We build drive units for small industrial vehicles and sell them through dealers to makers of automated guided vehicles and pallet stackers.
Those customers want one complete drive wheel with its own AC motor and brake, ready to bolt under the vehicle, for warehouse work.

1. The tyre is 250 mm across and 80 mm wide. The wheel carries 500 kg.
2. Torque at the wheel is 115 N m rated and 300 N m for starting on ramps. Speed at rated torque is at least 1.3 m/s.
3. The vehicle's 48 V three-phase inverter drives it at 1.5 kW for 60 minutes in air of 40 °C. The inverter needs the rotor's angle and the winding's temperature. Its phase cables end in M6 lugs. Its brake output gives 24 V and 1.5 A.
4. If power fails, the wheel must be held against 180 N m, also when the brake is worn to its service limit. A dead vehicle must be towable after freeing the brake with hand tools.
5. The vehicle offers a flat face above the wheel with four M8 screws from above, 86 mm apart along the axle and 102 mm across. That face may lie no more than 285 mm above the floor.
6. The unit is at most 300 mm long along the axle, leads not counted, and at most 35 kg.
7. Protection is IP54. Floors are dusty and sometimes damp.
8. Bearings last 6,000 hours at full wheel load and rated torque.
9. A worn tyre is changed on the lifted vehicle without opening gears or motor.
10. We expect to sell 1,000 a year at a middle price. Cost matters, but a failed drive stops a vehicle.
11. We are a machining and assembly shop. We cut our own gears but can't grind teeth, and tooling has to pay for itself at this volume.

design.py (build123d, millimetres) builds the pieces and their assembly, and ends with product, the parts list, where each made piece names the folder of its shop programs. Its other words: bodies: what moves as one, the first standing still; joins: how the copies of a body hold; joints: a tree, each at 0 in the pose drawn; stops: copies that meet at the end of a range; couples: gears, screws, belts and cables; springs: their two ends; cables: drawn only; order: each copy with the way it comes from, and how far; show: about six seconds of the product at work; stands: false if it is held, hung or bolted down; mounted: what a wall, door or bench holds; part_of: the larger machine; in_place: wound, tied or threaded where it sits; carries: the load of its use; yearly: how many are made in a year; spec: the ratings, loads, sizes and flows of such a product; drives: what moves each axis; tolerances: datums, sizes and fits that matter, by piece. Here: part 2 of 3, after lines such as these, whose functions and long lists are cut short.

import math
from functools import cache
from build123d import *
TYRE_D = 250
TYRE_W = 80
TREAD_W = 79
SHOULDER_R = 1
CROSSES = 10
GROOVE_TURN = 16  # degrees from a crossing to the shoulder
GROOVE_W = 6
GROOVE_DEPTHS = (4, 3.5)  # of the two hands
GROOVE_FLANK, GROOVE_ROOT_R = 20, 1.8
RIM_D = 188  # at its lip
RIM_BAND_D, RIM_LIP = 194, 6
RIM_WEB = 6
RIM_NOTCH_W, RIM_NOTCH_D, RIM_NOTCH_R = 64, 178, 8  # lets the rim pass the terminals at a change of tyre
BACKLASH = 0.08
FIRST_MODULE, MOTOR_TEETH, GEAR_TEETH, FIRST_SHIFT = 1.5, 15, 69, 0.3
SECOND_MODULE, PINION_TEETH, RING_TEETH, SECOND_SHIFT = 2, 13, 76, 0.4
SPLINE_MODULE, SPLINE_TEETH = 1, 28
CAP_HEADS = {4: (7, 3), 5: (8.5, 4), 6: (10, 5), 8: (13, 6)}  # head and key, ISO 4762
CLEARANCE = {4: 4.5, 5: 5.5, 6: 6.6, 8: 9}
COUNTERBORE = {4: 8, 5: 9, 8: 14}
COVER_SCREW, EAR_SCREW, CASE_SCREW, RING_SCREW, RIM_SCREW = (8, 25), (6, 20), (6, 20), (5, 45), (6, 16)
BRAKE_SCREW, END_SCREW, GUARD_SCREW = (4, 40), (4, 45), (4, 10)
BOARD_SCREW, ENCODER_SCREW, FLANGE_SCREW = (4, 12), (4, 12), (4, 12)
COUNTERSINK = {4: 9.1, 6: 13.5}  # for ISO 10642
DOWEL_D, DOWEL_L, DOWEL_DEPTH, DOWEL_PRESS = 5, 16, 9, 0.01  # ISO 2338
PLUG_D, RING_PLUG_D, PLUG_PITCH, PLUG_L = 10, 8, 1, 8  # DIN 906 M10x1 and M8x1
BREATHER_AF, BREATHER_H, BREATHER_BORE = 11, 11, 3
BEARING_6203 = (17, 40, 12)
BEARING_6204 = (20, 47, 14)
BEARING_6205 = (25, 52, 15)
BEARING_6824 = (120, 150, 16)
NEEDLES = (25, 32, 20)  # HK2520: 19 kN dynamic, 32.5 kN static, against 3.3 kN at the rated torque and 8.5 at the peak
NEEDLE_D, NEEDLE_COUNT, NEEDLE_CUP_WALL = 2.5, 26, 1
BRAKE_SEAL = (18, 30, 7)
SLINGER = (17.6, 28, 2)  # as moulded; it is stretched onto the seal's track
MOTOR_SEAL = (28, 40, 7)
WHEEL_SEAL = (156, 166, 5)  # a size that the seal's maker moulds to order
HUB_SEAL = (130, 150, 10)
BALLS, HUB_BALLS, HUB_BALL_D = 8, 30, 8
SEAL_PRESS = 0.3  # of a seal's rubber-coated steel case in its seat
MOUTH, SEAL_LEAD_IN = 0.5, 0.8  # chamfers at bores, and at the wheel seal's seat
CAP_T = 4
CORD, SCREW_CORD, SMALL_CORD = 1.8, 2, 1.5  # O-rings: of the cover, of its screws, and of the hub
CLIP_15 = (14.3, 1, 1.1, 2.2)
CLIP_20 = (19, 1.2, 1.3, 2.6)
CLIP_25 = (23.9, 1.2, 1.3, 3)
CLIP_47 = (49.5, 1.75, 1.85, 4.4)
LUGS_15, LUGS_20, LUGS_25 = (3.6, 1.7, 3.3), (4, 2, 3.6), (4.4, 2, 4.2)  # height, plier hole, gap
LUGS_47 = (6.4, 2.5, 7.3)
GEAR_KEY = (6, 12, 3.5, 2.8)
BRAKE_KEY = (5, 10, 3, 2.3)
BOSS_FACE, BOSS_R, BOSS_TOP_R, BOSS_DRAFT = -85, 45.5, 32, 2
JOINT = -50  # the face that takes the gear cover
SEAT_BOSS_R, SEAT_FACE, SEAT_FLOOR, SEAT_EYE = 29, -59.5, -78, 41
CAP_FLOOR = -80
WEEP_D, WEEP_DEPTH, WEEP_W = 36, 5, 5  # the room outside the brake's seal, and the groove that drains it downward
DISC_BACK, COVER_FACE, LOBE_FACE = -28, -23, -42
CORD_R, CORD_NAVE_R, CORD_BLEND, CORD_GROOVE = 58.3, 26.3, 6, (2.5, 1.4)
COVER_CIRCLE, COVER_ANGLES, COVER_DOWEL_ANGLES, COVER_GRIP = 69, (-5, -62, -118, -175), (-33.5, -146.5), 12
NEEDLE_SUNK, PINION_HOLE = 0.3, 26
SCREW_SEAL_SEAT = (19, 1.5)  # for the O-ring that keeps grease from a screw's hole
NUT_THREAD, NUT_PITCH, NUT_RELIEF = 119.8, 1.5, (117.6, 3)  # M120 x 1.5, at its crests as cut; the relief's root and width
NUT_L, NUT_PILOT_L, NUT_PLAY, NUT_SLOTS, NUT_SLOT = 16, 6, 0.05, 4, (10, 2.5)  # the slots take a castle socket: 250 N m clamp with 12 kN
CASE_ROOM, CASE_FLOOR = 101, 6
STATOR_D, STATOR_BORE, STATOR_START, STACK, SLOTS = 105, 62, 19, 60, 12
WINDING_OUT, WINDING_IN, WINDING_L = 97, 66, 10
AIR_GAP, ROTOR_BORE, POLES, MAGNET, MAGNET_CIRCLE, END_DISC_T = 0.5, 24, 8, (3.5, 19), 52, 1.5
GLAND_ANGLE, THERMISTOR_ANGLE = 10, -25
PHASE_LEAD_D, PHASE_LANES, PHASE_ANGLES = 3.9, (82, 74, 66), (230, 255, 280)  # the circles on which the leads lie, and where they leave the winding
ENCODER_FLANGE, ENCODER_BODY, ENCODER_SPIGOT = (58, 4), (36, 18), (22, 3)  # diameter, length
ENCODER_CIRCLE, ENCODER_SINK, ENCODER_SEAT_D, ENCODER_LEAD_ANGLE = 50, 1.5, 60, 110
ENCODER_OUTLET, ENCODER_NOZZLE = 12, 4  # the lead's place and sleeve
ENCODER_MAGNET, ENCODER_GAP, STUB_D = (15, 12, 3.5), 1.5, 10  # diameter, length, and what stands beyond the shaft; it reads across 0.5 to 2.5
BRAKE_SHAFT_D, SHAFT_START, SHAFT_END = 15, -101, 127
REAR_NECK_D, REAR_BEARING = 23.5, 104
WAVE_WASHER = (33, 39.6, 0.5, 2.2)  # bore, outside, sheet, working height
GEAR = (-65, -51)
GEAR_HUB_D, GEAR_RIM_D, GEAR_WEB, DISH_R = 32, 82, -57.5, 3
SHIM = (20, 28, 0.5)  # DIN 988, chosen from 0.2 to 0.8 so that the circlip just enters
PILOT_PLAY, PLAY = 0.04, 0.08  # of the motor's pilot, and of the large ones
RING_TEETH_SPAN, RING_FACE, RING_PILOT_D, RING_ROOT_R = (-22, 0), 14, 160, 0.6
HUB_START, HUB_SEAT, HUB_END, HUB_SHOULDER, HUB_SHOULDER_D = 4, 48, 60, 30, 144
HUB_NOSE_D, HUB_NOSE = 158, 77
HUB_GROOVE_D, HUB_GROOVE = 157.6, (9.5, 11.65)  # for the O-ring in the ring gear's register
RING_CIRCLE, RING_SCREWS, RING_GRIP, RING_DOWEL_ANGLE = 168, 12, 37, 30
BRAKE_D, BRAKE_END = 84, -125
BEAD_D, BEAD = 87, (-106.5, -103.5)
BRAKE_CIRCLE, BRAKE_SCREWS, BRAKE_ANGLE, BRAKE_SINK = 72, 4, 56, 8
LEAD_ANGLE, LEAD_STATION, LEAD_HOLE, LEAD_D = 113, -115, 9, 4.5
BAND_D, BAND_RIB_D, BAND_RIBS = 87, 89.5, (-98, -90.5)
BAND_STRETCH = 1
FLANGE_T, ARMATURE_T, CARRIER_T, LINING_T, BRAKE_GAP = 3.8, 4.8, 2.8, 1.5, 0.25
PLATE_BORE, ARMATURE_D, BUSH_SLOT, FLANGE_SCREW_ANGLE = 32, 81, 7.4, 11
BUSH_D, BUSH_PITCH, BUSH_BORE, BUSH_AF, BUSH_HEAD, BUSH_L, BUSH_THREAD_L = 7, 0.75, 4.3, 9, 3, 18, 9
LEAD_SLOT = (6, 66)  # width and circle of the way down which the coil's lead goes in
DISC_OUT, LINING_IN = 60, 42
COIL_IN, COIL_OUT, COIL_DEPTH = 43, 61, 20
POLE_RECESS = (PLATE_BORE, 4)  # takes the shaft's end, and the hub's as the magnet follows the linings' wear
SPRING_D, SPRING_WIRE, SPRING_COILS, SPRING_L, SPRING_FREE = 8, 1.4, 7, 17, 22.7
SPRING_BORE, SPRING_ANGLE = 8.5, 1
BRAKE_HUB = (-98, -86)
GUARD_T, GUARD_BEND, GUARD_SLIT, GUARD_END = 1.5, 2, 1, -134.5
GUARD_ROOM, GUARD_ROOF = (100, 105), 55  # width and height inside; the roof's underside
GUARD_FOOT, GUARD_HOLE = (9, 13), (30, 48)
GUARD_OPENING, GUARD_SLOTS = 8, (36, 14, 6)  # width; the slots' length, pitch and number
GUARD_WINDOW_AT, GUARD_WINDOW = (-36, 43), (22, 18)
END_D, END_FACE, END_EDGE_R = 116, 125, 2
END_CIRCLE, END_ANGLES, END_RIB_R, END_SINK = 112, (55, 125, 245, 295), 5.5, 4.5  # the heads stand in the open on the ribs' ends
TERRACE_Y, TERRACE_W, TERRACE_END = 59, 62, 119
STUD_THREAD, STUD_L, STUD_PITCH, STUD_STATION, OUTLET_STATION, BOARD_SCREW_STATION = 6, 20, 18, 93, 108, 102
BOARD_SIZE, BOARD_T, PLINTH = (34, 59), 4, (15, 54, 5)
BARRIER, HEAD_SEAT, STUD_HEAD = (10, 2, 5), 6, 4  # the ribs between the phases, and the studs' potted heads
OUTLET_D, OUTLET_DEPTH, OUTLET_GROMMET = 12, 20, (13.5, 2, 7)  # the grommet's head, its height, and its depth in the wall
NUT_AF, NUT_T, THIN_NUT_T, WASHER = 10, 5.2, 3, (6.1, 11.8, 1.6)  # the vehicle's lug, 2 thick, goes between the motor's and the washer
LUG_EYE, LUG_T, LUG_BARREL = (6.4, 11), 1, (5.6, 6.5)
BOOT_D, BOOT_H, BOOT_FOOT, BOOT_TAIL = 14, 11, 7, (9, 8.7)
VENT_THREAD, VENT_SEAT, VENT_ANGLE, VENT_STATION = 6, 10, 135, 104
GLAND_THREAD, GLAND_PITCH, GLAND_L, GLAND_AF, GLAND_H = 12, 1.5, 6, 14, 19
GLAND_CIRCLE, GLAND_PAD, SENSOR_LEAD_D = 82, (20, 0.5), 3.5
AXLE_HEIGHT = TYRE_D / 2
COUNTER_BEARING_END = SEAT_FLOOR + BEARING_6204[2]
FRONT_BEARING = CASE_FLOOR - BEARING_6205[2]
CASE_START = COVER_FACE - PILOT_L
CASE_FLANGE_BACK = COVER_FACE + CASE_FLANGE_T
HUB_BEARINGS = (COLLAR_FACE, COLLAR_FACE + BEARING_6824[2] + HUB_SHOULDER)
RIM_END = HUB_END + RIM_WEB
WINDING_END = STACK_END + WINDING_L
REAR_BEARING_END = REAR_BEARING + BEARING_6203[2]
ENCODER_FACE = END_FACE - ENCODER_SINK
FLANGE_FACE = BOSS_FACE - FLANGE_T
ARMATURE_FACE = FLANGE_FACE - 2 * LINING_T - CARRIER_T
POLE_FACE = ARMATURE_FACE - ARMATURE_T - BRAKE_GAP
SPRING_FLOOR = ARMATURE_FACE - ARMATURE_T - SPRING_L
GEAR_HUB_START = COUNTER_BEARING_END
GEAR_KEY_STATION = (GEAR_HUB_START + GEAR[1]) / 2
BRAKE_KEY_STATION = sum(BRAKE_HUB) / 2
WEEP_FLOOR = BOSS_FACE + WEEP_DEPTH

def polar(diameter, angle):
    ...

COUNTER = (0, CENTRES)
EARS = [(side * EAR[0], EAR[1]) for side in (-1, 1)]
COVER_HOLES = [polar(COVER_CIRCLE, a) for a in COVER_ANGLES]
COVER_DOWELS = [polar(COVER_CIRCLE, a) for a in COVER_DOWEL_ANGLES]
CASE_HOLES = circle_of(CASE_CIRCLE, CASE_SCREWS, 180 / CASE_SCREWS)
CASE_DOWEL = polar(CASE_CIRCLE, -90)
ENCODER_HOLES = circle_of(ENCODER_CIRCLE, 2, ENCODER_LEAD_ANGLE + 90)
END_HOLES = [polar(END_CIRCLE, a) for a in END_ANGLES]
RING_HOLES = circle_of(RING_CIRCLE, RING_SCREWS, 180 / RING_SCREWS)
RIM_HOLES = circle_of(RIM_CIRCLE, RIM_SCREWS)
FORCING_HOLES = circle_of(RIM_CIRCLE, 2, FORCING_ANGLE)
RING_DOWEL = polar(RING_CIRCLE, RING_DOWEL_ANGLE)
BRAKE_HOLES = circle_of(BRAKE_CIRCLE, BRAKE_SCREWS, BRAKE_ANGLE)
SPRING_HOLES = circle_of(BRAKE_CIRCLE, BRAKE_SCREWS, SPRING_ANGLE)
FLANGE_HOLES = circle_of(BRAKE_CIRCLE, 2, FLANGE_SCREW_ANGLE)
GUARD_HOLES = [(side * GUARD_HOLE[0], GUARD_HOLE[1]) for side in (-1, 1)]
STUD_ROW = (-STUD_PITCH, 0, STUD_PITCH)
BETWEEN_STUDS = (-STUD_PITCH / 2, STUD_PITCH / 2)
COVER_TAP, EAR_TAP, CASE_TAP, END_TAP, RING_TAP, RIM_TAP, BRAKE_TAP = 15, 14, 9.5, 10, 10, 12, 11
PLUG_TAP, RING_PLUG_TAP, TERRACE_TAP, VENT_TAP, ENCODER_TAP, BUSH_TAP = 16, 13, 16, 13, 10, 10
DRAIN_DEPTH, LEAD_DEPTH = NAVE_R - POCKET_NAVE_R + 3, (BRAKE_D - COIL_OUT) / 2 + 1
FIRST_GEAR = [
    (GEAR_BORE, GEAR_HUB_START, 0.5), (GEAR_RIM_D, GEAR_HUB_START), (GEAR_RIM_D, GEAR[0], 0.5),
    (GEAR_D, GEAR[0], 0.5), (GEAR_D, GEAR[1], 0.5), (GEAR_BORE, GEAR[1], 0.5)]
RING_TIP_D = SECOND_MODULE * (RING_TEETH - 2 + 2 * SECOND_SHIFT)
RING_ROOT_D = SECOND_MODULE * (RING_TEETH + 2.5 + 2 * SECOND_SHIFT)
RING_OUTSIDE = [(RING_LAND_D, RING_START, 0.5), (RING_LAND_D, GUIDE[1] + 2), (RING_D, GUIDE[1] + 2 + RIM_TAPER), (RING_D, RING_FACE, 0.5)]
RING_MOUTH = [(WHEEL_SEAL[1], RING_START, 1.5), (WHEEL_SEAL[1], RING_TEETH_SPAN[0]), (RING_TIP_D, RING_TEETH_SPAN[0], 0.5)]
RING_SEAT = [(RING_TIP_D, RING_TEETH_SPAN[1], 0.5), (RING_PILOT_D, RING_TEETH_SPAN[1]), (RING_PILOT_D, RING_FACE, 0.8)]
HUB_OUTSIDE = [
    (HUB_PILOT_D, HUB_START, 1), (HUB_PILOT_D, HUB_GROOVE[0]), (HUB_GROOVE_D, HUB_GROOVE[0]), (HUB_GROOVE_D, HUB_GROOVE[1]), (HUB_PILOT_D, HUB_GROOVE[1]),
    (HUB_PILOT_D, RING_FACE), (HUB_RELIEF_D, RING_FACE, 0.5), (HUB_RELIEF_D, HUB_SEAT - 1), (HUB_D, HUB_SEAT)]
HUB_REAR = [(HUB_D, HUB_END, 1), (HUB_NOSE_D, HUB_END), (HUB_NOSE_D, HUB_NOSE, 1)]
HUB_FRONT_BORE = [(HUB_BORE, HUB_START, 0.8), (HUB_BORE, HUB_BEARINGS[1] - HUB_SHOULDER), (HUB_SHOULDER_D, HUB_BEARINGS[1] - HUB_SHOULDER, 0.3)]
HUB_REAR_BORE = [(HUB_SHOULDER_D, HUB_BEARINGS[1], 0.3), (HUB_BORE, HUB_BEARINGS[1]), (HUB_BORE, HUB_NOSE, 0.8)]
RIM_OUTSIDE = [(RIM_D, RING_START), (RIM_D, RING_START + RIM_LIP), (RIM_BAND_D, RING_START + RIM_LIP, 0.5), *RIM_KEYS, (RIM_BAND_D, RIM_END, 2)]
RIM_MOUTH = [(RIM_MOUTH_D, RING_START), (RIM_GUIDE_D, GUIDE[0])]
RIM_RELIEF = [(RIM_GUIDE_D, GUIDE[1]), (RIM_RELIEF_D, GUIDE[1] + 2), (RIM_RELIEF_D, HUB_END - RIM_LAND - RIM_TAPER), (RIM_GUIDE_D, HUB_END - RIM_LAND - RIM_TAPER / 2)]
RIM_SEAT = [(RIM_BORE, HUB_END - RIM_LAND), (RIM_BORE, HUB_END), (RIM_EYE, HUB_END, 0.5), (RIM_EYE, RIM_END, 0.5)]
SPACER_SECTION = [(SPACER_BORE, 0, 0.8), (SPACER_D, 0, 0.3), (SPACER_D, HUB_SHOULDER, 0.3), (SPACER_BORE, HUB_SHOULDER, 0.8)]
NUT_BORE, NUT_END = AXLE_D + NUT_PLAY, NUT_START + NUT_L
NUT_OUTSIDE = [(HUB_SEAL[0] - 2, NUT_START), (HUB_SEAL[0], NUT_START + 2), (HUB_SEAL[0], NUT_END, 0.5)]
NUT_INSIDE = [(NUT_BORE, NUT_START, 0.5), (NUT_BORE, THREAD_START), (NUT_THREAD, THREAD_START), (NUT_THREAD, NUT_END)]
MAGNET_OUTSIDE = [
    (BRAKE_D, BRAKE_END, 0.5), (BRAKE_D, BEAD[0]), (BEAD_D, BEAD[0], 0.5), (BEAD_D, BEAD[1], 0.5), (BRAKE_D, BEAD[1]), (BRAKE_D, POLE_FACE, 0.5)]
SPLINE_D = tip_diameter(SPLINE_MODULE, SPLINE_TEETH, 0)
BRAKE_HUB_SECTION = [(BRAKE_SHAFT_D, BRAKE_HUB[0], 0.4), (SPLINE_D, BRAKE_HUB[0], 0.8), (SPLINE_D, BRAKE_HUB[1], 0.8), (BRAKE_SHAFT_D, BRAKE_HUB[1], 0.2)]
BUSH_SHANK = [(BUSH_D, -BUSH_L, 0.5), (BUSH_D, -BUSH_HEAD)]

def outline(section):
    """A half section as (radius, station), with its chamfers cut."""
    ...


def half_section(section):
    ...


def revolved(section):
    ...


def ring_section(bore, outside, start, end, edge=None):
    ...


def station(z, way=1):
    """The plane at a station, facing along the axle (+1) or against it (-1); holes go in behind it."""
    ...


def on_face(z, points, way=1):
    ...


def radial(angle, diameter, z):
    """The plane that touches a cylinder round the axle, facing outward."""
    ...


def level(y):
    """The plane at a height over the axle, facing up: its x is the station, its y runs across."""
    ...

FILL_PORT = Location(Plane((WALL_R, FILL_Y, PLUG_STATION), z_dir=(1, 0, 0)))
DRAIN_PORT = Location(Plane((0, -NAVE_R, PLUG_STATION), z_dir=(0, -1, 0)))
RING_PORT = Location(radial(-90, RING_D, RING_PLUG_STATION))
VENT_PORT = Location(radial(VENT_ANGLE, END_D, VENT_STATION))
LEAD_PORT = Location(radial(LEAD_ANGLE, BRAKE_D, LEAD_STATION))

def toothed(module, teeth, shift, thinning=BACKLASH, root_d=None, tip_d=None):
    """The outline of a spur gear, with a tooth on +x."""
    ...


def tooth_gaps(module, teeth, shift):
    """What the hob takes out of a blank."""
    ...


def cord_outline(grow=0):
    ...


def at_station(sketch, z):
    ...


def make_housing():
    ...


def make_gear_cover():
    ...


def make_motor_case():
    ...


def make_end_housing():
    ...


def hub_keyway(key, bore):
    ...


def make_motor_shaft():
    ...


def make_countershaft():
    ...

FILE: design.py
def make_first_gear():
    with BuildPart() as gear:
        revolve(half_section(FIRST_GEAR), Axis.Z)
        with BuildSketch(Plane.XZ) as dish:
            with Locations((GEAR_HUB_D / 2, GEAR_WEB)):
                Rectangle((GEAR_RIM_D - GEAR_HUB_D) / 2, GEAR_WEB - GEAR_HUB_START, align=(Align.MIN, Align.MAX))
            fillet(dish.vertices().group_by(Axis.Y)[-1], DISH_R)
        revolve(axis=Axis.Z, mode=Mode.SUBTRACT)
        extrude(at_station(tooth_gaps(FIRST_MODULE, GEAR_TEETH, -FIRST_SHIFT), GEAR[0]), GEAR[1] - GEAR[0], mode=Mode.SUBTRACT)
        extrude(at_station(hub_keyway(GEAR_KEY, BEARING_6204[0]), GEAR[0]), GEAR[1] - GEAR[0], mode=Mode.SUBTRACT)
    return gear.part


def ring_teeth():
    """The room inside the ring gear's teeth."""
    with BuildSketch() as room:
        add(toothed(SECOND_MODULE, RING_TEETH, SECOND_SHIFT, -BACKLASH, RING_TIP_D - 0.4, RING_ROOT_D))
        fillet(room.vertices().filter_by(lambda v: math.hypot(v.X, v.Y) > RING_ROOT_D / 2 - 0.01), RING_ROOT_R)
    return room.sketch


def make_ring_gear():
    with BuildPart() as ring:
        revolve(half_section(RING_OUTSIDE + (RING_MOUTH + RING_SEAT)[::-1]), Axis.Z)
        extrude(at_station(ring_teeth(), RING_TEETH_SPAN[0]), RING_TEETH_SPAN[1] - RING_TEETH_SPAN[0], mode=Mode.SUBTRACT)
        with Locations(*on_face(RING_FACE, RING_HOLES)):
            Hole(RING_SCREW[0] / 2, RING_TAP)
        with Locations(*on_face(RING_FACE, [RING_DOWEL])):
            Hole(DOWEL_D / 2, DOWEL_DEPTH)
        with Locations(RING_PORT):
            Hole(RING_PLUG_D / 2, RING_PLUG_TAP)
    return ring.part


def make_wheel_hub():
    with BuildPart() as hub:
        revolve(half_section(HUB_OUTSIDE + HUB_REAR + (HUB_FRONT_BORE + HUB_REAR_BORE)[::-1]), Axis.Z)
        with Locations(*on_face(HUB_END, RING_HOLES)):
            CounterBoreHole(CLEARANCE[RING_SCREW[0]] / 2, COUNTERBORE[RING_SCREW[0]] / 2, HUB_END - RING_FACE - RING_GRIP, HUB_END - RING_FACE)
        with Locations(*on_face(HUB_END, RIM_HOLES)):
            Hole(RIM_SCREW[0] / 2, RIM_TAP)
        with Locations(*on_face(RING_FACE, [RING_DOWEL], -1)):
            Hole(DOWEL_D / 2, DOWEL_DEPTH)
    return hub.part


def make_bearing_spacer():  # as long as the hub's shoulder, so that the nut clamps the inner rings and not the balls
    with BuildPart() as spacer:
        revolve(half_section(SPACER_SECTION), Axis.Z)
    return spacer.part


def make_hub_nut():  # its hardened outside is the track of the hub's seal, and its thread is locked and sealed
    with BuildPart() as nut:
        revolve(half_section(NUT_OUTSIDE + NUT_INSIDE[::-1]), Axis.Z)
        with BuildSketch(station(NUT_END)):
            with PolarLocations(NUT_THREAD / 2, NUT_SLOTS):
                Rectangle(2 * NUT_SLOT[0], NUT_SLOT[0])
        extrude(amount=-NUT_SLOT[1], mode=Mode.SUBTRACT)
    return nut.part


def rim_notch():
    with BuildSketch(station(RIM_END)) as notch:
        Circle(RIM_NOTCH_D / 2)
        Rectangle(RIM_NOTCH_W, RIM_D, align=(Align.CENTER, Align.MIN), mode=Mode.INTERSECT)
        fillet(notch.vertices(), RIM_NOTCH_R)
    return notch.sketch


def make_rim():
    with BuildPart() as rim:
        revolve(half_section(RIM_OUTSIDE + (RIM_MOUTH + RIM_RELIEF + RIM_SEAT)[::-1]), Axis.Z)
        extrude(rim_notch(), -RIM_WEB, mode=Mode.SUBTRACT)
        with Locations(*on_face(RIM_END, RIM_HOLES)):
            Hole(CLEARANCE[RIM_SCREW[0]] / 2, RIM_WEB)
        with Locations(*on_face(RIM_END, FORCING_HOLES)):
            Hole(RIM_SCREW[0] / 2, RIM_WEB)
    return rim.part


def tread_groove(hand):
    """One groove through a crossing at +x: a vee with a round root, on an arc that follows the tread."""
    reach, depth = 1.2, GROOVE_DEPTHS[hand < 0]
    with BuildPart() as groove:
        with BuildLine():
            path = ThreePointArc(*[(*polar(TYRE_D, k * reach * GROOVE_TURN), k * hand * reach * TREAD_W / 2) for k in (-1, 0, 1)])
        with BuildSketch(Plane(path @ 0, x_dir=path @ 0 - path.arc_center, z_dir=path % 0)) as vee:
            lean = math.tan(math.radians(GROOVE_FLANK))
            Polygon(*[(x, side * (GROOVE_W / 2 + x * lean)) for x, side in ((-depth, -1), (2, -1), (2, 1), (-depth, 1))], align=None)
            fillet(vee.vertices().group_by(Axis.X)[0], GROOVE_ROOT_R)
        revolve(axis=Axis(path.arc_center, (path % 0).cross(path % 1)), revolution_arc=math.degrees(path.length / path.radius))
    return groove.part


def tyre_section():
    with BuildSketch(Plane.XZ) as section:
        Polygon(*outline([(TYRE_D, -TREAD_W / 2), (TYRE_D, TREAD_W / 2), (RIM_BAND_D, TYRE_W / 2), *RIM_OUTSIDE[-2::-1]]), align=None)
        fillet(section.vertices().group_by(Axis.X)[-1], SHOULDER_R)
    return section.sketch


@cache
def make_tyre():
    with BuildPart() as tyre:
        revolve(tyre_section(), Axis.Z)
        for hand in (1, -1):
            groove = tread_groove(hand)
            with PolarLocations(0, CROSSES):
                add(groove, mode=Mode.SUBTRACT)
    return tyre.part


def make_magnet_body():
    with BuildPart() as body:
        revolve(half_section([(0, BRAKE_END), *MAGNET_OUTSIDE, (0, POLE_FACE)]), Axis.Z)
        revolve(ring_section(COIL_IN, COIL_OUT, POLE_FACE - COIL_DEPTH, POLE_FACE), Axis.Z, mode=Mode.SUBTRACT)
        with Locations(station(POLE_FACE)):
            Hole(POLE_RECESS[0] / 2, POLE_RECESS[1])
        with Locations(*on_face(POLE_FACE, SPRING_HOLES)):
            Hole(SPRING_BORE / 2, POLE_FACE - SPRING_FLOOR)
        with Locations(*on_face(BRAKE_END, BRAKE_HOLES, -1)):
            CounterBoreHole(CLEARANCE[BRAKE_SCREW[0]] / 2, COUNTERBORE[BRAKE_SCREW[0]] / 2, BRAKE_SINK)
        with Locations(*on_face(POLE_FACE, BRAKE_HOLES)):
            Hole(BUSH_D / 2, BUSH_TAP)
        with BuildSketch(station(POLE_FACE) * Rot(0, 0, LEAD_ANGLE)):
            with Locations(((LEAD_SLOT[1] - LEAD_SLOT[0]) / 2, 0)):
                SlotCenterToCenter(LEAD_SLOT[0], LEAD_SLOT[0])
        extrude(amount=-COIL_DEPTH, mode=Mode.SUBTRACT)
        with Locations(LEAD_PORT):  # drilled through to the coil
            add(revolved([(0, 0), (LEAD_HOLE, 0), (LEAD_HOLE, -LEAD_DEPTH), (0, -LEAD_DEPTH - 0.3 * LEAD_HOLE)]), mode=Mode.SUBTRACT)
    return body.part


def make_armature():
    with BuildPart() as armature:
        with BuildSketch():
            Circle(ARMATURE_D / 2)
            Circle(PLATE_BORE / 2, mode=Mode.SUBTRACT)
            with PolarLocations(BRAKE_CIRCLE / 2 + BUSH_SLOT, BRAKE_SCREWS, BRAKE_ANGLE):
                SlotCenterToCenter(2 * BUSH_SLOT, BUSH_SLOT, mode=Mode.SUBTRACT)
        extrude(amount=ARMATURE_T)
    return armature.part


def make_brake_flange():
    with BuildPart() as flange:
        with BuildSketch():
            Circle(BRAKE_D / 2)
            Circle(PLATE_BORE / 2, mode=Mode.SUBTRACT)
            with Locations(*BRAKE_HOLES):
                Circle(CLEARANCE[BRAKE_SCREW[0]] / 2, mode=Mode.SUBTRACT)
        extrude(amount=FLANGE_T)
        with Locations(*on_face(0, FLANGE_HOLES, -1)):
            CounterSinkHole(CLEARANCE[FLANGE_SCREW[0]] / 2, COUNTERSINK[FLANGE_SCREW[0]] / 2, FLANGE_T, 90)
    return flange.part


def carrier_spline():
    return toothed(SPLINE_MODULE, SPLINE_TEETH, 0, 0, SPLINE_D - 3.8 * SPLINE_MODULE, SPLINE_D + 0.4 * SPLINE_MODULE)


def make_disc_carrier():
    with BuildPart() as carrier:
        with BuildSketch():
            Circle(DISC_OUT / 2)
            add(carrier_spline(), mode=Mode.SUBTRACT)
        extrude(amount=CARRIER_T)
    return carrier.part


def make_lining():  # a phenolic friction compound
    with BuildPart() as lining:
        revolve(ring_section(LINING_IN, DISC_OUT, 0, LINING_T), Axis.Z)
    return lining.part


def make_brake_hub():
    with BuildPart() as hub:
        revolve(half_section(BRAKE_HUB_SECTION), Axis.Z)
        extrude(at_station(tooth_gaps(SPLINE_MODULE, SPLINE_TEETH, 0), BRAKE_HUB[0]), BRAKE_HUB[1] - BRAKE_HUB[0], mode=Mode.SUBTRACT)
        extrude(at_station(hub_keyway(BRAKE_KEY, BRAKE_SHAFT_D), BRAKE_HUB[0]), BRAKE_HUB[1] - BRAKE_HUB[0], mode=Mode.SUBTRACT)
    return hub.part


def make_spacer_bush():
    with BuildPart() as bush:
        with BuildSketch():
            RegularPolygon(BUSH_AF / 2, 6, major_radius=False)
        extrude(amount=-BUSH_HEAD)
        revolve(half_section([(0, -BUSH_L), *BUSH_SHANK, (0, -BUSH_HEAD)]), Axis.Z)
        Hole(BUSH_BORE / 2)
    return bush.part


def make_brake_spring():
    with BuildPart() as spring:
        revolve(ring_section(SPRING_D - 2 * SPRING_WIRE, SPRING_D, 0, SPRING_L), Axis.Z)
    return spring.part


def make_brake_guard():  # folded from one sheet, with slits at the corners
    width, height = GUARD_ROOM
    slot_l, slot_pitch, slot_count = GUARD_SLOTS
    with BuildPart() as guard:
        with BuildSketch(station(GUARD_END)):
            with Locations((0, GUARD_ROOF + GUARD_T)):
                Rectangle(width + 2 * GUARD_T, height + 2 * GUARD_T, align=(Align.CENTER, Align.MAX))
        extrude(amount=BOSS_FACE - GUARD_END)
        fillet(guard.edges().group_by(Axis.Z)[0], GUARD_BEND)
        with BuildSketch(station(GUARD_END + GUARD_T)):
            with Locations((0, GUARD_ROOF - height / 2)):
                Rectangle(width, height)
            with Locations((0, GUARD_ROOF - GUARD_SLIT / 2), (0, GUARD_ROOF - height + GUARD_SLIT / 2)):
                Rectangle(width + 4 * GUARD_T, GUARD_SLIT)
        extrude(amount=BOSS_FACE - GUARD_END, mode=Mode.SUBTRACT)
        with BuildSketch(level(GUARD_ROOF + 2 * GUARD_T)):  # through roof and floor
            with Locations(*[((GUARD_END + BOSS_FACE) / 2, (k - (slot_count - 1) / 2) * slot_pitch) for k in range(slot_count)]):
                SlotOverall(slot_l, GUARD_OPENING)
        extrude(amount=-height - 5 * GUARD_T, mode=Mode.SUBTRACT)
        with BuildSketch(station(BOSS_FACE)):
            with Locations(*[(x, GUARD_ROOF + GUARD_T) for x, _ in GUARD_HOLES]):
                Rectangle(*GUARD_FOOT, align=(Align.CENTER, Align.MAX))
        extrude(amount=-GUARD_T)
        with Locations(*on_face(BOSS_FACE - GUARD_T, GUARD_HOLES, -1)):
            Hole(CLEARANCE[GUARD_SCREW[0]] / 2, GUARD_T)
        with Locations(*on_face(GUARD_END, BRAKE_HOLES + GUARD_HOLES[1:], -1)):  # the other foot's screw goes in by the window
            Hole(GUARD_OPENING / 2, GUARD_T)
        with BuildSketch(station(GUARD_END)):
            with Locations(GUARD_WINDOW_AT):
                RectangleRounded(*GUARD_WINDOW, 2)
        extrude(amount=GUARD_T, mode=Mode.SUBTRACT)
    return guard.part


def band_section():
    start, end, bore, foot, crest = BEAD[1], BOSS_FACE - 0.5, (BRAKE_D - BAND_STRETCH) / 2, BAND_D / 2, BAND_RIB_D / 2
    with BuildSketch(Plane.XZ) as section:
        with BuildLine():
            Polyline((foot, end), (bore, end), (bore, start), (foot, start))
            waist = sum(BAND_RIBS) / 2
            ThreePointArc((foot, start), (crest, BAND_RIBS[0]), (foot + 0.3, waist))
            ThreePointArc((foot + 0.3, waist), (crest, BAND_RIBS[1]), (foot, end))
        make_face()
    return section.sketch


def make_dust_band():
    with BuildPart() as band:
        revolve(band_section(), Axis.Z)
    return band.part


# The terminal board has z up and x along the axle, with its origin under the middle stud.
OUTLET_ROW, SCREW_ROW = OUTLET_STATION - STUD_STATION, BOARD_SCREW_STATION - STUD_STATION
BOARD_MIDDLE = TERRACE_END - 1 - STUD_STATION - BOARD_SIZE[0] / 2
PLINTH_TOP = BOARD_T + PLINTH[2]
LUG_SEAT = PLINTH_TOP + THIN_NUT_T
STUDS = [(0, y) for y in STUD_ROW]


def head_pockets():
    with BuildPart() as pockets:
        with BuildSketch(station(HEAD_SEAT)):
            with Locations(*STUDS):
                RegularPolygon(NUT_AF / 2 + 0.1, 6, major_radius=False, rotation=90)
        extrude(amount=-HEAD_SEAT, taper=-1)
    return pockets.part


def make_terminal_board():
    with BuildPart() as board:
        with BuildSketch():
            with Locations((BOARD_MIDDLE, 0)):
                RectangleRounded(*BOARD_SIZE, 6)
        extrude(amount=BOARD_T, taper=3)
        fillet(board.edges().group_by(Axis.Z)[-1], 1.2)
        with BuildSketch(station(BOARD_T)):
            RectangleRounded(*PLINTH[:2], 6)
        extrude(amount=PLINTH[2], taper=2)
        with BuildSketch(station(PLINTH_TOP)):
            with Locations(*[(-1, y) for y in BETWEEN_STUDS]):
                SlotOverall(*BARRIER[:2])
        extrude(amount=BARRIER[2], taper=2)
        with BuildSketch(station(BOARD_T)):  # room for the screws' heads
            with Locations(*[(SCREW_ROW, y) for y in BETWEEN_STUDS]):
                Circle(COUNTERBORE[BOARD_SCREW[0]] / 2)
        extrude(amount=PLINTH[2], taper=-2, mode=Mode.SUBTRACT)
        add(head_pockets(), mode=Mode.SUBTRACT)
        with BuildSketch():
            with Locations(*STUDS):
                Circle(STUD_THREAD / 2 + 0.1)
            with Locations(*[(SCREW_ROW, y) for y in BETWEEN_STUDS]):
                Circle(CLEARANCE[BOARD_SCREW[0]] / 2)
            with Locations(*[(OUTLET_ROW, y) for y in STUD_ROW]):
                Circle(OUTLET_D / 2 + 0.2)
        extrude(amount=PLINTH_TOP, taper=-1, mode=Mode.SUBTRACT)
    return board.part


# Bought parts


def make_stator_core():
    with BuildPart() as core:
        with BuildSketch():
            Circle(STATOR_D / 2)
            Circle(STATOR_BORE / 2, mode=Mode.SUBTRACT)
            add(stator_slots(), mode=Mode.SUBTRACT)
            with PolarLocations(STATOR_BORE / 2, SLOTS):
                Rectangle(6, 2, mode=Mode.SUBTRACT)
        extrude(amount=STACK)
    return core.part


def stator_slots():
    with BuildSketch() as slots:
        with PolarLocations(WINDING_IN / 2, SLOTS):
            Polygon((0, -4), (11.5, -7), (13, -5), (13, 5), (11.5, 7), (0, 4), align=None)
    return slots.sketch


def make_stator_winding():
    with BuildPart() as winding:
        extrude(stator_slots(), STACK)
        for start in (-WINDING_L, STACK):
            revolve(ring_section(WINDING_IN - 1, WINDING_OUT, start, start + WINDING_L, 3), Axis.Z)
    return winding.part


ROTOR_D = STATOR_BORE - 2 * AIR_GAP


def magnet_slots():
    with BuildSketch() as slots:
        with PolarLocations(MAGNET_CIRCLE / 2, POLES):
            Rectangle(*MAGNET)
    return slots.sketch


def make_rotor_core():
    with BuildPart() as core:
        with BuildSketch():
            Circle(ROTOR_D / 2)
            Circle(ROTOR_BORE / 2, mode=Mode.SUBTRACT)
            add(magnet_slots(), mode=Mode.SUBTRACT)
        extrude(amount=STACK)
    return core.part


def make_rotor_magnets():  # with the discs that shut them in
    with BuildPart() as magnets:
        extrude(magnet_slots(), STACK)
        for start in (-END_DISC_T, STACK):
            revolve(ring_section(MAGNET_CIRCLE - 10, ROTOR_D - 1, start, start + END_DISC_T), Axis.Z)
    return magnets.part


def make_thermistor():
    with BuildPart() as thermistor:
        Box(4, 10, 3, align=(Align.CENTER, Align.CENTER, Align.MIN))
        fillet(thermistor.edges().group_by(Axis.Z)[-1], 1)
    return thermistor.part


def make_brake_coil():
    with BuildPart() as coil:
        revolve(ring_section(COIL_IN + 0.4, COIL_OUT - 0.4, 0, COIL_DEPTH - 0.5, 0.5), Axis.Z)
    return coil.part


# Of the 62 series: balls and rings as shares of the outside less the bore
BALL_SHARE, INNER_SHARE, OUTER_SHARE, SHIELD_SUNK = 0.29, 0.32, 0.22, 0.5


def make_inner_ring(size):
    bore, outside, width = size
    shoulder = bore + INNER_SHARE * (outside - bore)
    with BuildPart() as ring:
        revolve(half_section([(bore, 0, 0.5), (shoulder, 0), (shoulder, width), (bore, width, 0.5)]), Axis.Z)
        with Locations((0, 0, width / 2)):
            Torus((bore + outside) / 4, 0.51 * BALL_SHARE * (outside - bore), mode=Mode.SUBTRACT)
    return ring.part

def make_outer_ring(size):
    """The outer ring with balls and seals."""
    bore, outside, width = size
    shoulder = outside - OUTER_SHARE * (outside - bore)
    with BuildPart() as ring:
        revolve(half_section([(shoulder, 0), (outside, 0, 0.5), (outside, width, 0.5), (shoulder, width)]), Axis.Z)
        revolve(ring_section(bore + INNER_SHARE * (outside - bore), shoulder, SHIELD_SUNK, width - SHIELD_SUNK), Axis.Z)
        with Locations((0, 0, width / 2)):
            with PolarLocations((bore + outside) / 4, BALLS):
                Sphere(BALL_SHARE * (outside - bore) / 2)
    return ring.part


def make_race(size, ball, inner):
    """One ring of an open ball bearing."""
    bore, outside, width = size
    circle = (bore + outside) / 2
    with BuildPart() as ring:
        revolve(ring_section(*((bore, circle - 0.6 * ball) if inner else (circle + 0.6 * ball, outside)), 0, width, 0.6), Axis.Z)
        with Locations((0, 0, width / 2)):
            Torus(circle / 2, ball * 0.51, mode=Mode.SUBTRACT)
    return ring.part


def make_balls(size, ball, count):  # in their cage
    circle, middle = (size[0] + size[1]) / 2, size[2] / 2
    with BuildPart() as balls:
        revolve(ring_section(circle - 3, circle + 3, middle - 1, middle + 5), Axis.Z)
        with Locations((0, 0, middle)):
            with PolarLocations(circle / 2, count):
                Sphere(ball / 2)
    return balls.part


def make_encoder_reader():  # centred by its spigot
    magnet_room = SHAFT_END + ENCODER_MAGNET[2] + ENCODER_GAP - ENCODER_FACE
    spigot, room = ENCODER_SPIGOT[0] - PILOT_PLAY, ENCODER_MAGNET[0] + 2
    with BuildPart() as reader:
        revolve(half_section([
            (room, -ENCODER_SPIGOT[1]), (spigot, -ENCODER_SPIGOT[1], 0.5), (spigot, 0), (ENCODER_FLANGE[0], 0), (*ENCODER_FLANGE, 0.5), (ENCODER_BODY[0], ENCODER_FLANGE[1]),
            (*ENCODER_BODY, 1), (0, ENCODER_BODY[1]), (0, magnet_room), (room, magnet_room)]), Axis.Z)
        with Locations(*on_face(ENCODER_FLANGE[1], ENCODER_HOLES)):
            Hole(CLEARANCE[ENCODER_SCREW[0]] / 2)
        with Locations(radial(ENCODER_LEAD_ANGLE, ENCODER_BODY[0], ENCODER_OUTLET)):  # the lead's outlet
            Cylinder(SENSOR_LEAD_D, 2 * ENCODER_NOZZLE)
    return reader.part


def make_encoder_magnet():  # in its cap, which seats on the shaft's end
    d, length, beyond = ENCODER_MAGNET
    with BuildPart() as cap:
        revolve(half_section([(STUB_D, beyond - length, 0.4), (d, beyond - length, 0.4), (d, beyond, 0.4), (0, beyond), (0, 0), (STUB_D, 0)]), Axis.Z)
    return cap.part


def make_needle_cup():
    bore, outside, width = NEEDLES
    with BuildPart() as cup:
        Cylinder(outside / 2, width)
        fillet(cup.edges().filter_by(GeomType.CIRCLE), 0.8 * NEEDLE_CUP_WALL)  # drawn and rolled over
        Cylinder(outside / 2 - NEEDLE_CUP_WALL, width - 2 * NEEDLE_CUP_WALL, mode=Mode.SUBTRACT)
        Cylinder(bore / 2 + 0.2 * NEEDLE_D, width, mode=Mode.SUBTRACT)  # the lips keep the cage in
    return Pos(0, 0, width / 2) * cup.part


def make_needles():
    bore, _, width = NEEDLES
    middle, room = (bore + NEEDLE_D) / 2, width - 2 * NEEDLE_CUP_WALL
    with BuildPart() as needles:
        Cylinder(middle + 0.25 * NEEDLE_D, room - 0.2)  # the cage
        Cylinder(middle - 0.2 * NEEDLE_D, room, mode=Mode.SUBTRACT)
        with PolarLocations(middle, NEEDLE_COUNT):
            Cylinder(NEEDLE_D / 2 - 0.01, room - 0.4 * NEEDLE_D - 0.6)
    return Pos(0, 0, width / 2) * needles.part


def make_lip_seal(size, lip_outside=False):  # its back is at z = 0
    bore, outside, width = size
    lip, seat = (outside, bore - SEAL_PRESS) if lip_outside else (bore, outside + SEAL_PRESS)
    shape = [(0.9, 0), (1, 0.1), (1, 0.9), (0.9, 1), (0.72, 1), (0.72, 0.28), (0.35, 0.28), (0.45, 0.7), (0.35, 0.95), (0.25, 0.95), (0, 0.72), (0.2, 0.28), (0.22, 0)]
    with BuildPart() as seal:
        revolve(half_section([(lip + a * (seat - lip), b * width) for a, b in shape]), Axis.Z)
    return seal.part


def make_sealing_cap():
    d = BEARING_6204[1] + SEAL_PRESS
    with BuildPart() as cap:
        revolve(half_section([(0, 0), (d, 0, 0.6), (d, CAP_T, 0.4), (d - 4, CAP_T), (d - 4, 1.5), (0, 1.5)]), Axis.Z)
    return cap.part


def make_o_ring():  # as it lies in its groove
    with BuildPart() as ring:
        path = cord_outline().wire()
        with BuildSketch(Plane(path @ 0, z_dir=path % 0)):
            Circle(CORD / 2)
        sweep(path=path)
    return ring.part


def make_round_o_ring(circle, cord):  # as it lies in its seat
    with BuildPart() as ring:
        Torus(circle / 2, cord / 2)
    return ring.part


def make_shaft_circlip(clip, lugs):
    inner, width = clip[0] / 2, clip[3]
    lug, hole, gap = lugs
    across = gap / 2 + hole
    with BuildPart() as ring:
        with BuildSketch() as flat:
            with Locations((0, 0.2 * width)):
                Circle(inner + 0.8 * width)  # off centre: the ring thins towards its lugs
            with Locations((-across, -0.6 * inner), (across, -0.6 * inner)):
                Rectangle(2 * hole, inner + lug, align=(Align.CENTER, Align.MAX))
            Circle(inner + lug, mode=Mode.INTERSECT)
            Circle(inner, mode=Mode.SUBTRACT)
            Rectangle(gap, inner + 2 * lug, align=(Align.CENTER, Align.MAX), mode=Mode.SUBTRACT)
            fillet(flat.vertices(), 0.15 * width)
            down = math.sqrt((inner + lug - hole) ** 2 - across**2)
            with Locations((-across, -down), (across, -down)):
                Circle(hole / 2, mode=Mode.SUBTRACT)
        extrude(amount=clip[1])
    return ring.part


def make_bore_circlip(clip, lugs):
    outer, width = clip[0] / 2, clip[3]
    lug, hole, gap = lugs
    reach, across = outer - lug + hole, gap / 2 + hole
    turn = math.asin(across / reach)
    with BuildPart() as ring:
        with BuildSketch() as flat:
            Circle(outer + width)
            with Locations((0, -0.2 * width)):
                Circle(outer - 0.8 * width, mode=Mode.SUBTRACT)
            with Locations(Rot(0, 0, math.degrees(turn))):
                with Locations((-gap / 4, -outer)):
                    Rectangle(2 * hole + gap / 2, 2 * lug)
            mirror(about=Plane.YZ)
            Circle(outer, mode=Mode.INTERSECT)
            Rectangle(gap, 2 * outer, align=(Align.CENTER, Align.MAX), mode=Mode.SUBTRACT)
            fillet(flat.vertices(), 0.2 * width)
            with Locations(*[(side * across, -reach * math.cos(turn)) for side in (-1, 1)]):
                Circle(hole / 2, mode=Mode.SUBTRACT)
        extrude(amount=clip[1])
    return ring.part


def make_wave_washer():
    bore, outside, sheet, height = WAVE_WASHER
    wave = (height - sheet) / 2
    rims = [Edge.make_spline([(*polar(d, a), wave + wave * math.cos(math.radians(3 * a))) for a in range(0, 360, 10)], periodic=True) for d in (bore, outside)]
    with BuildPart() as washer:
        extrude(Face.make_surface_from_curves(*rims), amount=sheet, dir=(0, 0, 1))
    return washer.part


def make_washer(size):
    with BuildPart() as washer:
        revolve(ring_section(size[0], size[1], 0, size[2]), Axis.Z)
    return washer.part


def make_lock_washer():  # pressed flat
    with BuildPart() as washer:
        revolve(ring_section(WASHER[0], WASHER[1], 0, WASHER[2]), Axis.Z, 355)
    return washer.part


def make_key(key):
    with BuildPart() as bar:
        with BuildSketch():
            SlotOverall(key[1], key[0])
        extrude(amount=key[0])
    return bar.part


def make_pin(diameter, length, start=0):
    with BuildPart() as pin:
        revolve(ring_section(0, diameter, start, start + length, diameter / 10), Axis.Z)
    return pin.part


def socket(key, z, depth):
    with BuildPart() as recess:
        with BuildSketch(station(z)):
            RegularPolygon(key / 2, 6, major_radius=False)
        extrude(amount=-depth)
    return recess.part


def make_cap_screw(size):
    (d, length), (head, key) = size, CAP_HEADS[size[0]]
    with BuildPart() as screw:
        revolve(half_section([(0, -length), (d, -length, 0.1 * d), (d, 0), (head, 0), (head, d, 0.1 * d), (0, d)]), Axis.Z)
        add(socket(key, d, 0.55 * d), mode=Mode.SUBTRACT)
    return screw.part


def make_countersunk_screw(size):
    d, length = size
    with BuildPart() as screw:
        revolve(half_section([(0, -length), (d, -length, 0.1 * d), (d, -0.62 * d), (2.24 * d, 0), (0, 0)]), Axis.Z)
        add(socket(CAP_HEADS[d][1] - (1 if d > 5 else 0.5), 0, 0.43 * d), mode=Mode.SUBTRACT)
    return screw.part


def make_grease_plug(d):
    with BuildPart() as plug:
        add(make_pin(d, PLUG_L, -PLUG_L))
        add(socket(d / 2, 0, 4), mode=Mode.SUBTRACT)
    return plug.part


def make_breather():  # with a baffle and a filter under its cap
    with BuildPart() as breather:
        add(make_pin(PLUG_D, PLUG_L + 1, -PLUG_L))
        with BuildSketch():
            RegularPolygon(BREATHER_AF / 2, 6, major_radius=False)
        extrude(amount=BREATHER_H / 2)
        add(make_pin(PLUG_D, BREATHER_H))
        with Locations(station(-PLUG_L, -1)):
            Hole(BREATHER_BORE / 2, PLUG_L + BREATHER_H - 2)
        with Locations((0, 0, BREATHER_H - 3.5)):
            Cylinder(1, BREATHER_AF, rotation=(0, 90, 0), mode=Mode.SUBTRACT)
    return breather.part


def make_terminal_stud():
    with BuildPart() as stud:
        with BuildSketch():
            RegularPolygon(NUT_AF / 2, 6, major_radius=False)
        extrude(amount=STUD_HEAD)
        add(make_pin(STUD_THREAD, STUD_L + 1, -STUD_L))
    return stud.part


def make_phase_lug():  # its barrel hangs down over the outlet, and is crimped to the winding's lead
    barrel_d, barrel_l = LUG_BARREL
    with BuildPart() as lug:
        with BuildSketch():
            Circle(LUG_EYE[1] / 2)
            Rectangle(OUTLET_ROW, barrel_d - 0.6, align=(Align.MIN, Align.CENTER))
            Circle(LUG_EYE[0] / 2, mode=Mode.SUBTRACT)
        extrude(amount=LUG_T)
        with Locations((OUTLET_ROW, 0, LUG_T)):
            Cylinder(barrel_d / 2, barrel_l, align=(Align.CENTER, Align.CENTER, Align.MAX))
        with Locations((OUTLET_ROW, 0, 0)):
            Cylinder(PHASE_LEAD_D / 2, barrel_l, align=(Align.CENTER, Align.CENTER, Align.MAX), mode=Mode.SUBTRACT)
    return lug.part


def make_outlet_grommet():
    head, height, depth = OUTLET_GROMMET
    with BuildPart() as grommet:
        revolve(half_section([(PHASE_LEAD_D, -depth), (OUTLET_D + SEAL_PRESS, -depth, 1), (OUTLET_D + SEAL_PRESS, BOARD_T), (head, BOARD_T), (head, BOARD_T + height, 0.8),
                              (PHASE_LEAD_D, BOARD_T + height)]), Axis.Z)
    return grommet.part


def make_nut(height):
    with BuildPart() as nut:
        with BuildSketch():
            RegularPolygon(NUT_AF / 2, 6, major_radius=False)
        extrude(amount=height)
        revolve(half_section([(STUD_THREAD, 0), (NUT_AF + 2, 0, 0.9), (NUT_AF + 2, height, 0.9), (STUD_THREAD, height)]), Axis.Z, mode=Mode.INTERSECT)
    return nut.part


def make_boot():  # over a lug's barrel; its tail covers the tongue
    tongue = LUG_SEAT + LUG_T - BOOT_FOOT
    with BuildPart() as boot:
        Cylinder(BOOT_D / 2, BOOT_H, align=(Align.CENTER, Align.CENTER, Align.MIN))
        fillet(boot.edges().group_by(Axis.Z)[-1], 4)
        fillet(boot.edges().group_by(Axis.Z)[0], 1.5)
        with BuildSketch(Plane.YZ):
            with Locations((0, tongue)):
                Ellipse(BOOT_TAIL[0] / 2, 3)
        extrude(amount=-BOOT_TAIL[1])
        with BuildSketch():
            Circle((LUG_BARREL[0] - SEAL_PRESS) / 2)
            Rectangle(BOOT_D, LUG_BARREL[0] - 0.5, align=(Align.MAX, Align.CENTER))
        extrude(amount=tongue, mode=Mode.SUBTRACT)
    return boot.part


def make_vent():
    with BuildPart() as vent:
        revolve(half_section([(2, -6), (VENT_THREAD, -6, 0.5), (VENT_THREAD, 0), (9, 0), (9, 3, 1), (0, 3), (0, 1), (2, 1)]), Axis.Z)
        add(socket(3, 3, 1.5), mode=Mode.SUBTRACT)
    return vent.part


def make_lead_grommet():
    barbs = [corner for z in (-9, -6.5, -4) for corner in ((LEAD_HOLE - 0.4, z), (LEAD_HOLE + 0.8, z + 2), (LEAD_HOLE, z + 2))]
    with BuildPart() as grommet:
        revolve(half_section([(LEAD_D, -9), *barbs, (LEAD_HOLE, 0.5, 1), (LEAD_D, 0.5)]), Axis.Z)
    return grommet.part


def make_cable_gland():  # tightened on the lead
    with BuildPart() as gland:
        for start, height in ((0, 4.6), (5.6, 6.6)):  # body and dome nut
            with BuildSketch(station(start)):
                RegularPolygon(GLAND_AF / 2, 6, major_radius=False)
            extrude(amount=height)
        revolve(half_section([(0, -GLAND_L), (GLAND_THREAD, -GLAND_L, 0.7), (GLAND_THREAD, 6), (GLAND_AF - 0.6, 6), (GLAND_AF - 0.6, GLAND_H), (0, GLAND_H)]), Axis.Z)
        fillet(gland.edges().group_by(Axis.Z)[-1], 3)
        with Locations(station(GLAND_H)):
            Hole(SENSOR_LEAD_D / 2)
    return gland.part


BRAKE_PLUG, SENSOR_PLUG = (22, 13, 8), (8, 30)
THERMISTOR_PLUG = (6, 22)  # it passes the opened gland


def make_brake_plug():
    length, width, height = BRAKE_PLUG
    with BuildPart() as plug:
        Box(length, width, height, align=(Align.MIN, Align.CENTER, Align.MIN))
        fillet(plug.edges().filter_by(Axis.X), 1)
        with Locations((length / 2, 0, height)):  # latch and key
            Box(length - 8, 4, 2, align=(Align.CENTER, Align.CENTER, Align.MIN))
        with Locations(*[(length, side * width / 4, height / 2) for side in (-1, 1)]):
            Box(16, 4.5, 5, mode=Mode.SUBTRACT)
    return plug.part


def make_round_plug(size):
    d, length = size
    with BuildPart() as plug:
        revolve(half_section([(0, 0), (d - 2, 0, 0.5), (d - 2, 6), (d, 6, 0.5), (d, length, 0.5), (d - 2, length), (d - 2, length - 7), (0, length - 7)]), Axis.Z)
    return plug.part


TIE_LOOP = [(54, 135), (66, 135), (66, 109.5), (54, 115.5)]


def make_cable_tie():  # for shipping; it is cut off before the unit is mounted
    with BuildPart() as tie:
        with BuildSketch(mode=Mode.PRIVATE) as loop:
            Polygon(*TIE_LOOP[::-1], align=None)
            fillet(loop.vertices(), 3)
        with BuildSketch():
            add(offset(loop.sketch, 1, mode=Mode.PRIVATE))
            add(loop.sketch, mode=Mode.SUBTRACT)
        extrude(amount=1.25, both=True)
        with Locations((TIE_LOOP[1][0] + 0.2, 119)):
            Box(3.6, 5, 4.7, align=(Align.MIN, Align.CENTER, Align.CENTER))
    return tie.part


AXLE = Location(Plane((0, 0, AXLE_HEIGHT), x_dir=(0, 1, 0), z_dir=(1, 0, 0)))
TOOTH_UP = Rot(0, 0, 90)
FLIP = Rot(180, 0, 0)
BOARD = AXLE * Location(level(TERRACE_Y)) * Pos(STUD_STATION, 0)


def at(z, point=(0, 0)):
    return AXLE * Pos(*point, z)


def spot(x, y, z):
    """A point by the axle's coordinates, in the product's."""
    return [round(v, 2) for v in (z, x, AXLE_HEIGHT + y)]


BRAKE_PLUG_AT, BRAKE_PLUG_TURN = (-141, 75), 25
SENSOR_PLUG_AT, SENSOR_PLUG_WAY = (118, -80), (-0.38, 0.925, 0)
THERMISTOR_PLUG_AT = (120, 40)

if __name__ == "__main__":
    dowel, cover_screw, ear_screw, case_screw = make_pin(DOWEL_D, DOWEL_L), make_cap_screw(COVER_SCREW), make_countersunk_screw(EAR_SCREW), make_cap_screw(CASE_SCREW)
    ring_screw, rim_screw, brake_screw, end_screw, board_screw = (make_cap_screw(size) for size in (RING_SCREW, RIM_SCREW, BRAKE_SCREW, END_SCREW, BOARD_SCREW))
    screw_o_ring = make_round_o_ring(SCREW_SEAL_SEAT[0] - SCREW_CORD, SCREW_CORD)
    flange_screw, encoder_screw, guard_screw = make_countersunk_screw(FLANGE_SCREW), make_cap_screw(ENCODER_SCREW), make_cap_screw(GUARD_SCREW)
    hub_inner, hub_outer = make_race(BEARING_6824, HUB_BALL_D, inner=True), make_race(BEARING_6824, HUB_BALL_D, inner=False)
    hub_balls, tie, boot = make_balls(BEARING_6824, HUB_BALL_D, HUB_BALLS), make_cable_tie(), make_boot()
    lining, bush, spring, stud = make_lining(), make_spacer_bush(), make_brake_spring(), make_terminal_stud()
    thin_nut, nut, washer, lug, outlet = make_nut(THIN_NUT_T), make_nut(NUT_T), make_lock_washer(), make_phase_lug(), make_outlet_grommet()
    posts = [BOARD * Pos(*p) for p in STUDS]
    boot_on = Pos(OUTLET_ROW, 0, BOOT_FOOT)
    assembly = Compound(children=[
        AXLE * make_housing(),  # Housing-1
        AXLE * make_gear_cover(),  # Gear cover-1
        AXLE * make_motor_case(),  # Motor case-1
        AXLE * make_end_housing(),  # End housing-1
        at(JOINT + CORD_GROOVE[1] - CORD / 2) * make_o_ring(),  # Cover O-ring-1
        *[at(COVER_FACE - SCREW_SEAL_SEAT[1] / 2, p) * screw_o_ring for p in COVER_HOLES],  # Screw O-ring
        *[at(JOINT - DOWEL_L / 2, p) * dowel for p in COVER_DOWELS],  # Dowel
        at(COVER_FACE - DOWEL_L / 2, CASE_DOWEL) * dowel,  # Dowel-3
        at(RING_FACE - DOWEL_L / 2, RING_DOWEL) * dowel,  # Dowel-4
        *[at(JOINT + COVER_GRIP, p) * cover_screw for p in COVER_HOLES],  # Cover screw, thread lock
        *[at(LOBE_FACE - 0.03, p) * ear_screw for p in EARS],  # Ear screw, thread lock
        *[at(CASE_FLANGE_BACK, p) * case_screw for p in CASE_HOLES],  # Case screw, thread lock
        *[at(END_FACE - END_SINK, p) * end_screw for p in END_HOLES],  # End screw, thread lock
        AXLE * DRAIN_PORT * Pos(0, 0, -0.5) * make_grease_plug(PLUG_D),  # Grease plug-1
        AXLE * FILL_PORT * Pos(0, 0, 0.5) * make_breather(),  # Breather-1
        AXLE * RING_PORT * Pos(0, 0, -0.5) * make_grease_plug(RING_PLUG_D),  # Ring plug-1
        at(CAP_FLOOR - CAP_T, COUNTER) * make_sealing_cap(),  # Sealing cap-1
        at(WEEP_FLOOR + MOUTH) * make_lip_seal(BRAKE_SEAL),  # Brake seal-1
        at(BOSS_FACE + (WEEP_DEPTH - SLINGER[2]) / 2) * make_washer(SLINGER),  # Slinger-1
        at(CASE_START + MOTOR_SEAL[2] + 0.5) * FLIP * make_lip_seal(MOTOR_SEAL),  # Motor seal-1
        at(DISC_BACK) * make_lip_seal(WHEEL_SEAL, lip_outside=True),  # Wheel seal-1
        at(HUB_NOSE) * FLIP * make_lip_seal(HUB_SEAL),  # Hub seal-1
        at(STATOR_START) * make_stator_core(),  # Stator core-1
        at(STATOR_START) * make_stator_winding(),  # Stator winding-1
        at(WINDING_END) * Rot(0, 0, THERMISTOR_ANGLE) * Pos((WINDING_IN + WINDING_OUT) / 4, 0) * make_thermistor(),  # Thermistor-1
        AXLE * TOOTH_UP * make_motor_shaft(),  # Motor shaft-1
        at(STATOR_START) * make_rotor_core(),  # Rotor core-1
        at(STATOR_START) * make_rotor_magnets(),  # Rotor magnets-1
        at(FRONT_BEARING) * make_inner_ring(BEARING_6205),  # Front bearing inner ring-1
        at(FRONT_BEARING) * make_outer_ring(BEARING_6205),  # Front bearing outer ring-1
        at(CASE_FLOOR) * make_shaft_circlip(CLIP_25, LUGS_25),  # Front bearing circlip-1
        at(REAR_BEARING) * make_inner_ring(BEARING_6203),  # Rear bearing inner ring-1
        at(REAR_BEARING) * make_outer_ring(BEARING_6203),  # Rear bearing outer ring-1
        at(SHAFT_END) * make_encoder_magnet(),  # Encoder magnet-1
        at(ENCODER_FACE) * make_encoder_reader(),  # Encoder reader-1
        *[at(ENCODER_FACE + ENCODER_FLANGE[1], p) * encoder_screw for p in ENCODER_HOLES],  # Encoder screw, thread lock
        at(REAR_BEARING_END) * make_wave_washer(),  # Wave washer-1
        at(0, COUNTER) * TOOTH_UP * make_countershaft(),  # Countershaft-1
        at(0, COUNTER) * TOOTH_UP * make_first_gear(),  # First gear-1
        at(0, COUNTER) * Location(radial(90, BEARING_6204[0] - 2 * GEAR_KEY[2], GEAR_KEY_STATION)) * make_key(GEAR_KEY),  # Gear key-1
        at(SEAT_FLOOR - SHIM[2], COUNTER) * make_washer(SHIM),  # Shim-1
        at(SEAT_FLOOR, COUNTER) * make_inner_ring(BEARING_6204),  # Counter bearing inner ring-1
        at(SEAT_FLOOR, COUNTER) * make_outer_ring(BEARING_6204),  # Counter bearing outer ring-1
        at(COUNTER_BEARING_END, COUNTER) * make_bore_circlip(CLIP_47, LUGS_47),  # Bore circlip-1
        at(SEAT_FLOOR - SHIM[2] - CLIP_20[1], COUNTER) * make_shaft_circlip(CLIP_20, LUGS_20),  # Countershaft circlip-1
        at(JOINT + NEEDLE_SUNK, COUNTER) * make_needle_cup(),  # Needle bearing cup-1
        at(JOINT + NEEDLE_SUNK, COUNTER) * make_needles(),  # Needle bearing needles-1
        AXLE * make_ring_gear(),  # Ring gear-1
        AXLE * make_wheel_hub(),  # Wheel hub-1
        at(sum(HUB_GROOVE) / 2) * make_round_o_ring((HUB_GROOVE_D + RING_PILOT_D) / 2, SMALL_CORD),  # Hub O-ring-1
        AXLE * make_rim(),  # Rim-1
        AXLE * make_tyre(),  # Tyre-1
        *[at(z) * hub_inner for z in HUB_BEARINGS],  # Hub bearing inner ring
        *[at(z) * hub_outer for z in HUB_BEARINGS],  # Hub bearing outer ring
        *[at(z) * hub_balls for z in HUB_BEARINGS],  # Hub bearing balls
        at(HUB_BEARINGS[1] - HUB_SHOULDER) * make_bearing_spacer(),  # Bearing spacer-1
        AXLE * make_hub_nut(),  # Hub nut-1
        *[at(RING_FACE + RING_GRIP, p) * ring_screw for p in RING_HOLES],  # Ring screw, thread lock
        *[at(RIM_END, p) * rim_screw for p in RIM_HOLES],  # Rim screw, thread lock
        AXLE * TOOTH_UP * make_brake_hub(),  # Brake hub-1
        AXLE * Location(radial(90, BRAKE_SHAFT_D - 2 * BRAKE_KEY[2], BRAKE_KEY_STATION)) * make_key(BRAKE_KEY),  # Brake key-1
        at(BRAKE_HUB[0] - CLIP_15[1]) * make_shaft_circlip(CLIP_15, LUGS_15),  # Brake hub circlip-1
        at(FLANGE_FACE) * make_brake_flange(),  # Brake flange-1
        *[at(FLANGE_FACE + 0.07, p) * FLIP * flange_screw for p in FLANGE_HOLES],  # Flange screw, thread lock
        at(ARMATURE_FACE + LINING_T) * TOOTH_UP * make_disc_carrier(),  # Disc carrier-1
        *[at(z) * lining for z in (ARMATURE_FACE, FLANGE_FACE - LINING_T)],  # Lining
        at(ARMATURE_FACE - ARMATURE_T) * make_armature(),  # Armature-1
        *[at(FLANGE_FACE, p) * bush for p in BRAKE_HOLES],  # Spacer bush
        *[at(SPRING_FLOOR, p) * spring for p in SPRING_HOLES],  # Brake spring
        AXLE * make_magnet_body(),  # Magnet body-1
        at(POLE_FACE - COIL_DEPTH) * make_brake_coil(),  # Brake coil-1
        *[at(BRAKE_END + BRAKE_SINK, p) * FLIP * brake_screw for p in BRAKE_HOLES],  # Brake screw, thread lock
        AXLE * make_brake_guard(),  # Brake guard-1
        *[at(BOSS_FACE - GUARD_T, p) * FLIP * guard_screw for p in GUARD_HOLES],  # Guard screw, thread lock
        AXLE * make_dust_band(),  # Dust band-1
        AXLE * LEAD_PORT * make_lead_grommet(),  # Brake grommet-1
        Pos(*BRAKE_PLUG_AT) * Rot(0, 0, BRAKE_PLUG_TURN) * make_brake_plug(),  # Brake plug-1
        BOARD * make_terminal_board(),  # Terminal board-1
        *[BOARD * Pos(SCREW_ROW, y, BOARD_T) * board_screw for y in BETWEEN_STUDS],  # Board screw, thread lock
        *[post * Pos(OUTLET_ROW, 0) * outlet for post in posts],  # Outlet grommet
        *[post * Pos(0, 0, HEAD_SEAT) * Rot(0, 0, 90) * FLIP * stud for post in posts],  # Terminal stud
        *[post * Pos(0, 0, PLINTH_TOP) * thin_nut for post in posts],  # Thin nut
        *[post * Pos(0, 0, LUG_SEAT) * lug for post in posts],  # Phase lug
        *[post * Pos(0, 0, LUG_SEAT + LUG_T) * washer for post in posts],  # Terminal washer
        *[post * Pos(0, 0, LUG_SEAT + LUG_T + WASHER[2]) * nut for post in posts],  # Terminal nut
        posts[0] * boot_on * boot,  # Red boot-1
        posts[1] * boot_on * boot,  # Green boot-1
        posts[2] * boot_on * boot,  # Yellow boot-1
        AXLE * VENT_PORT * make_vent(),  # Vent plug-1
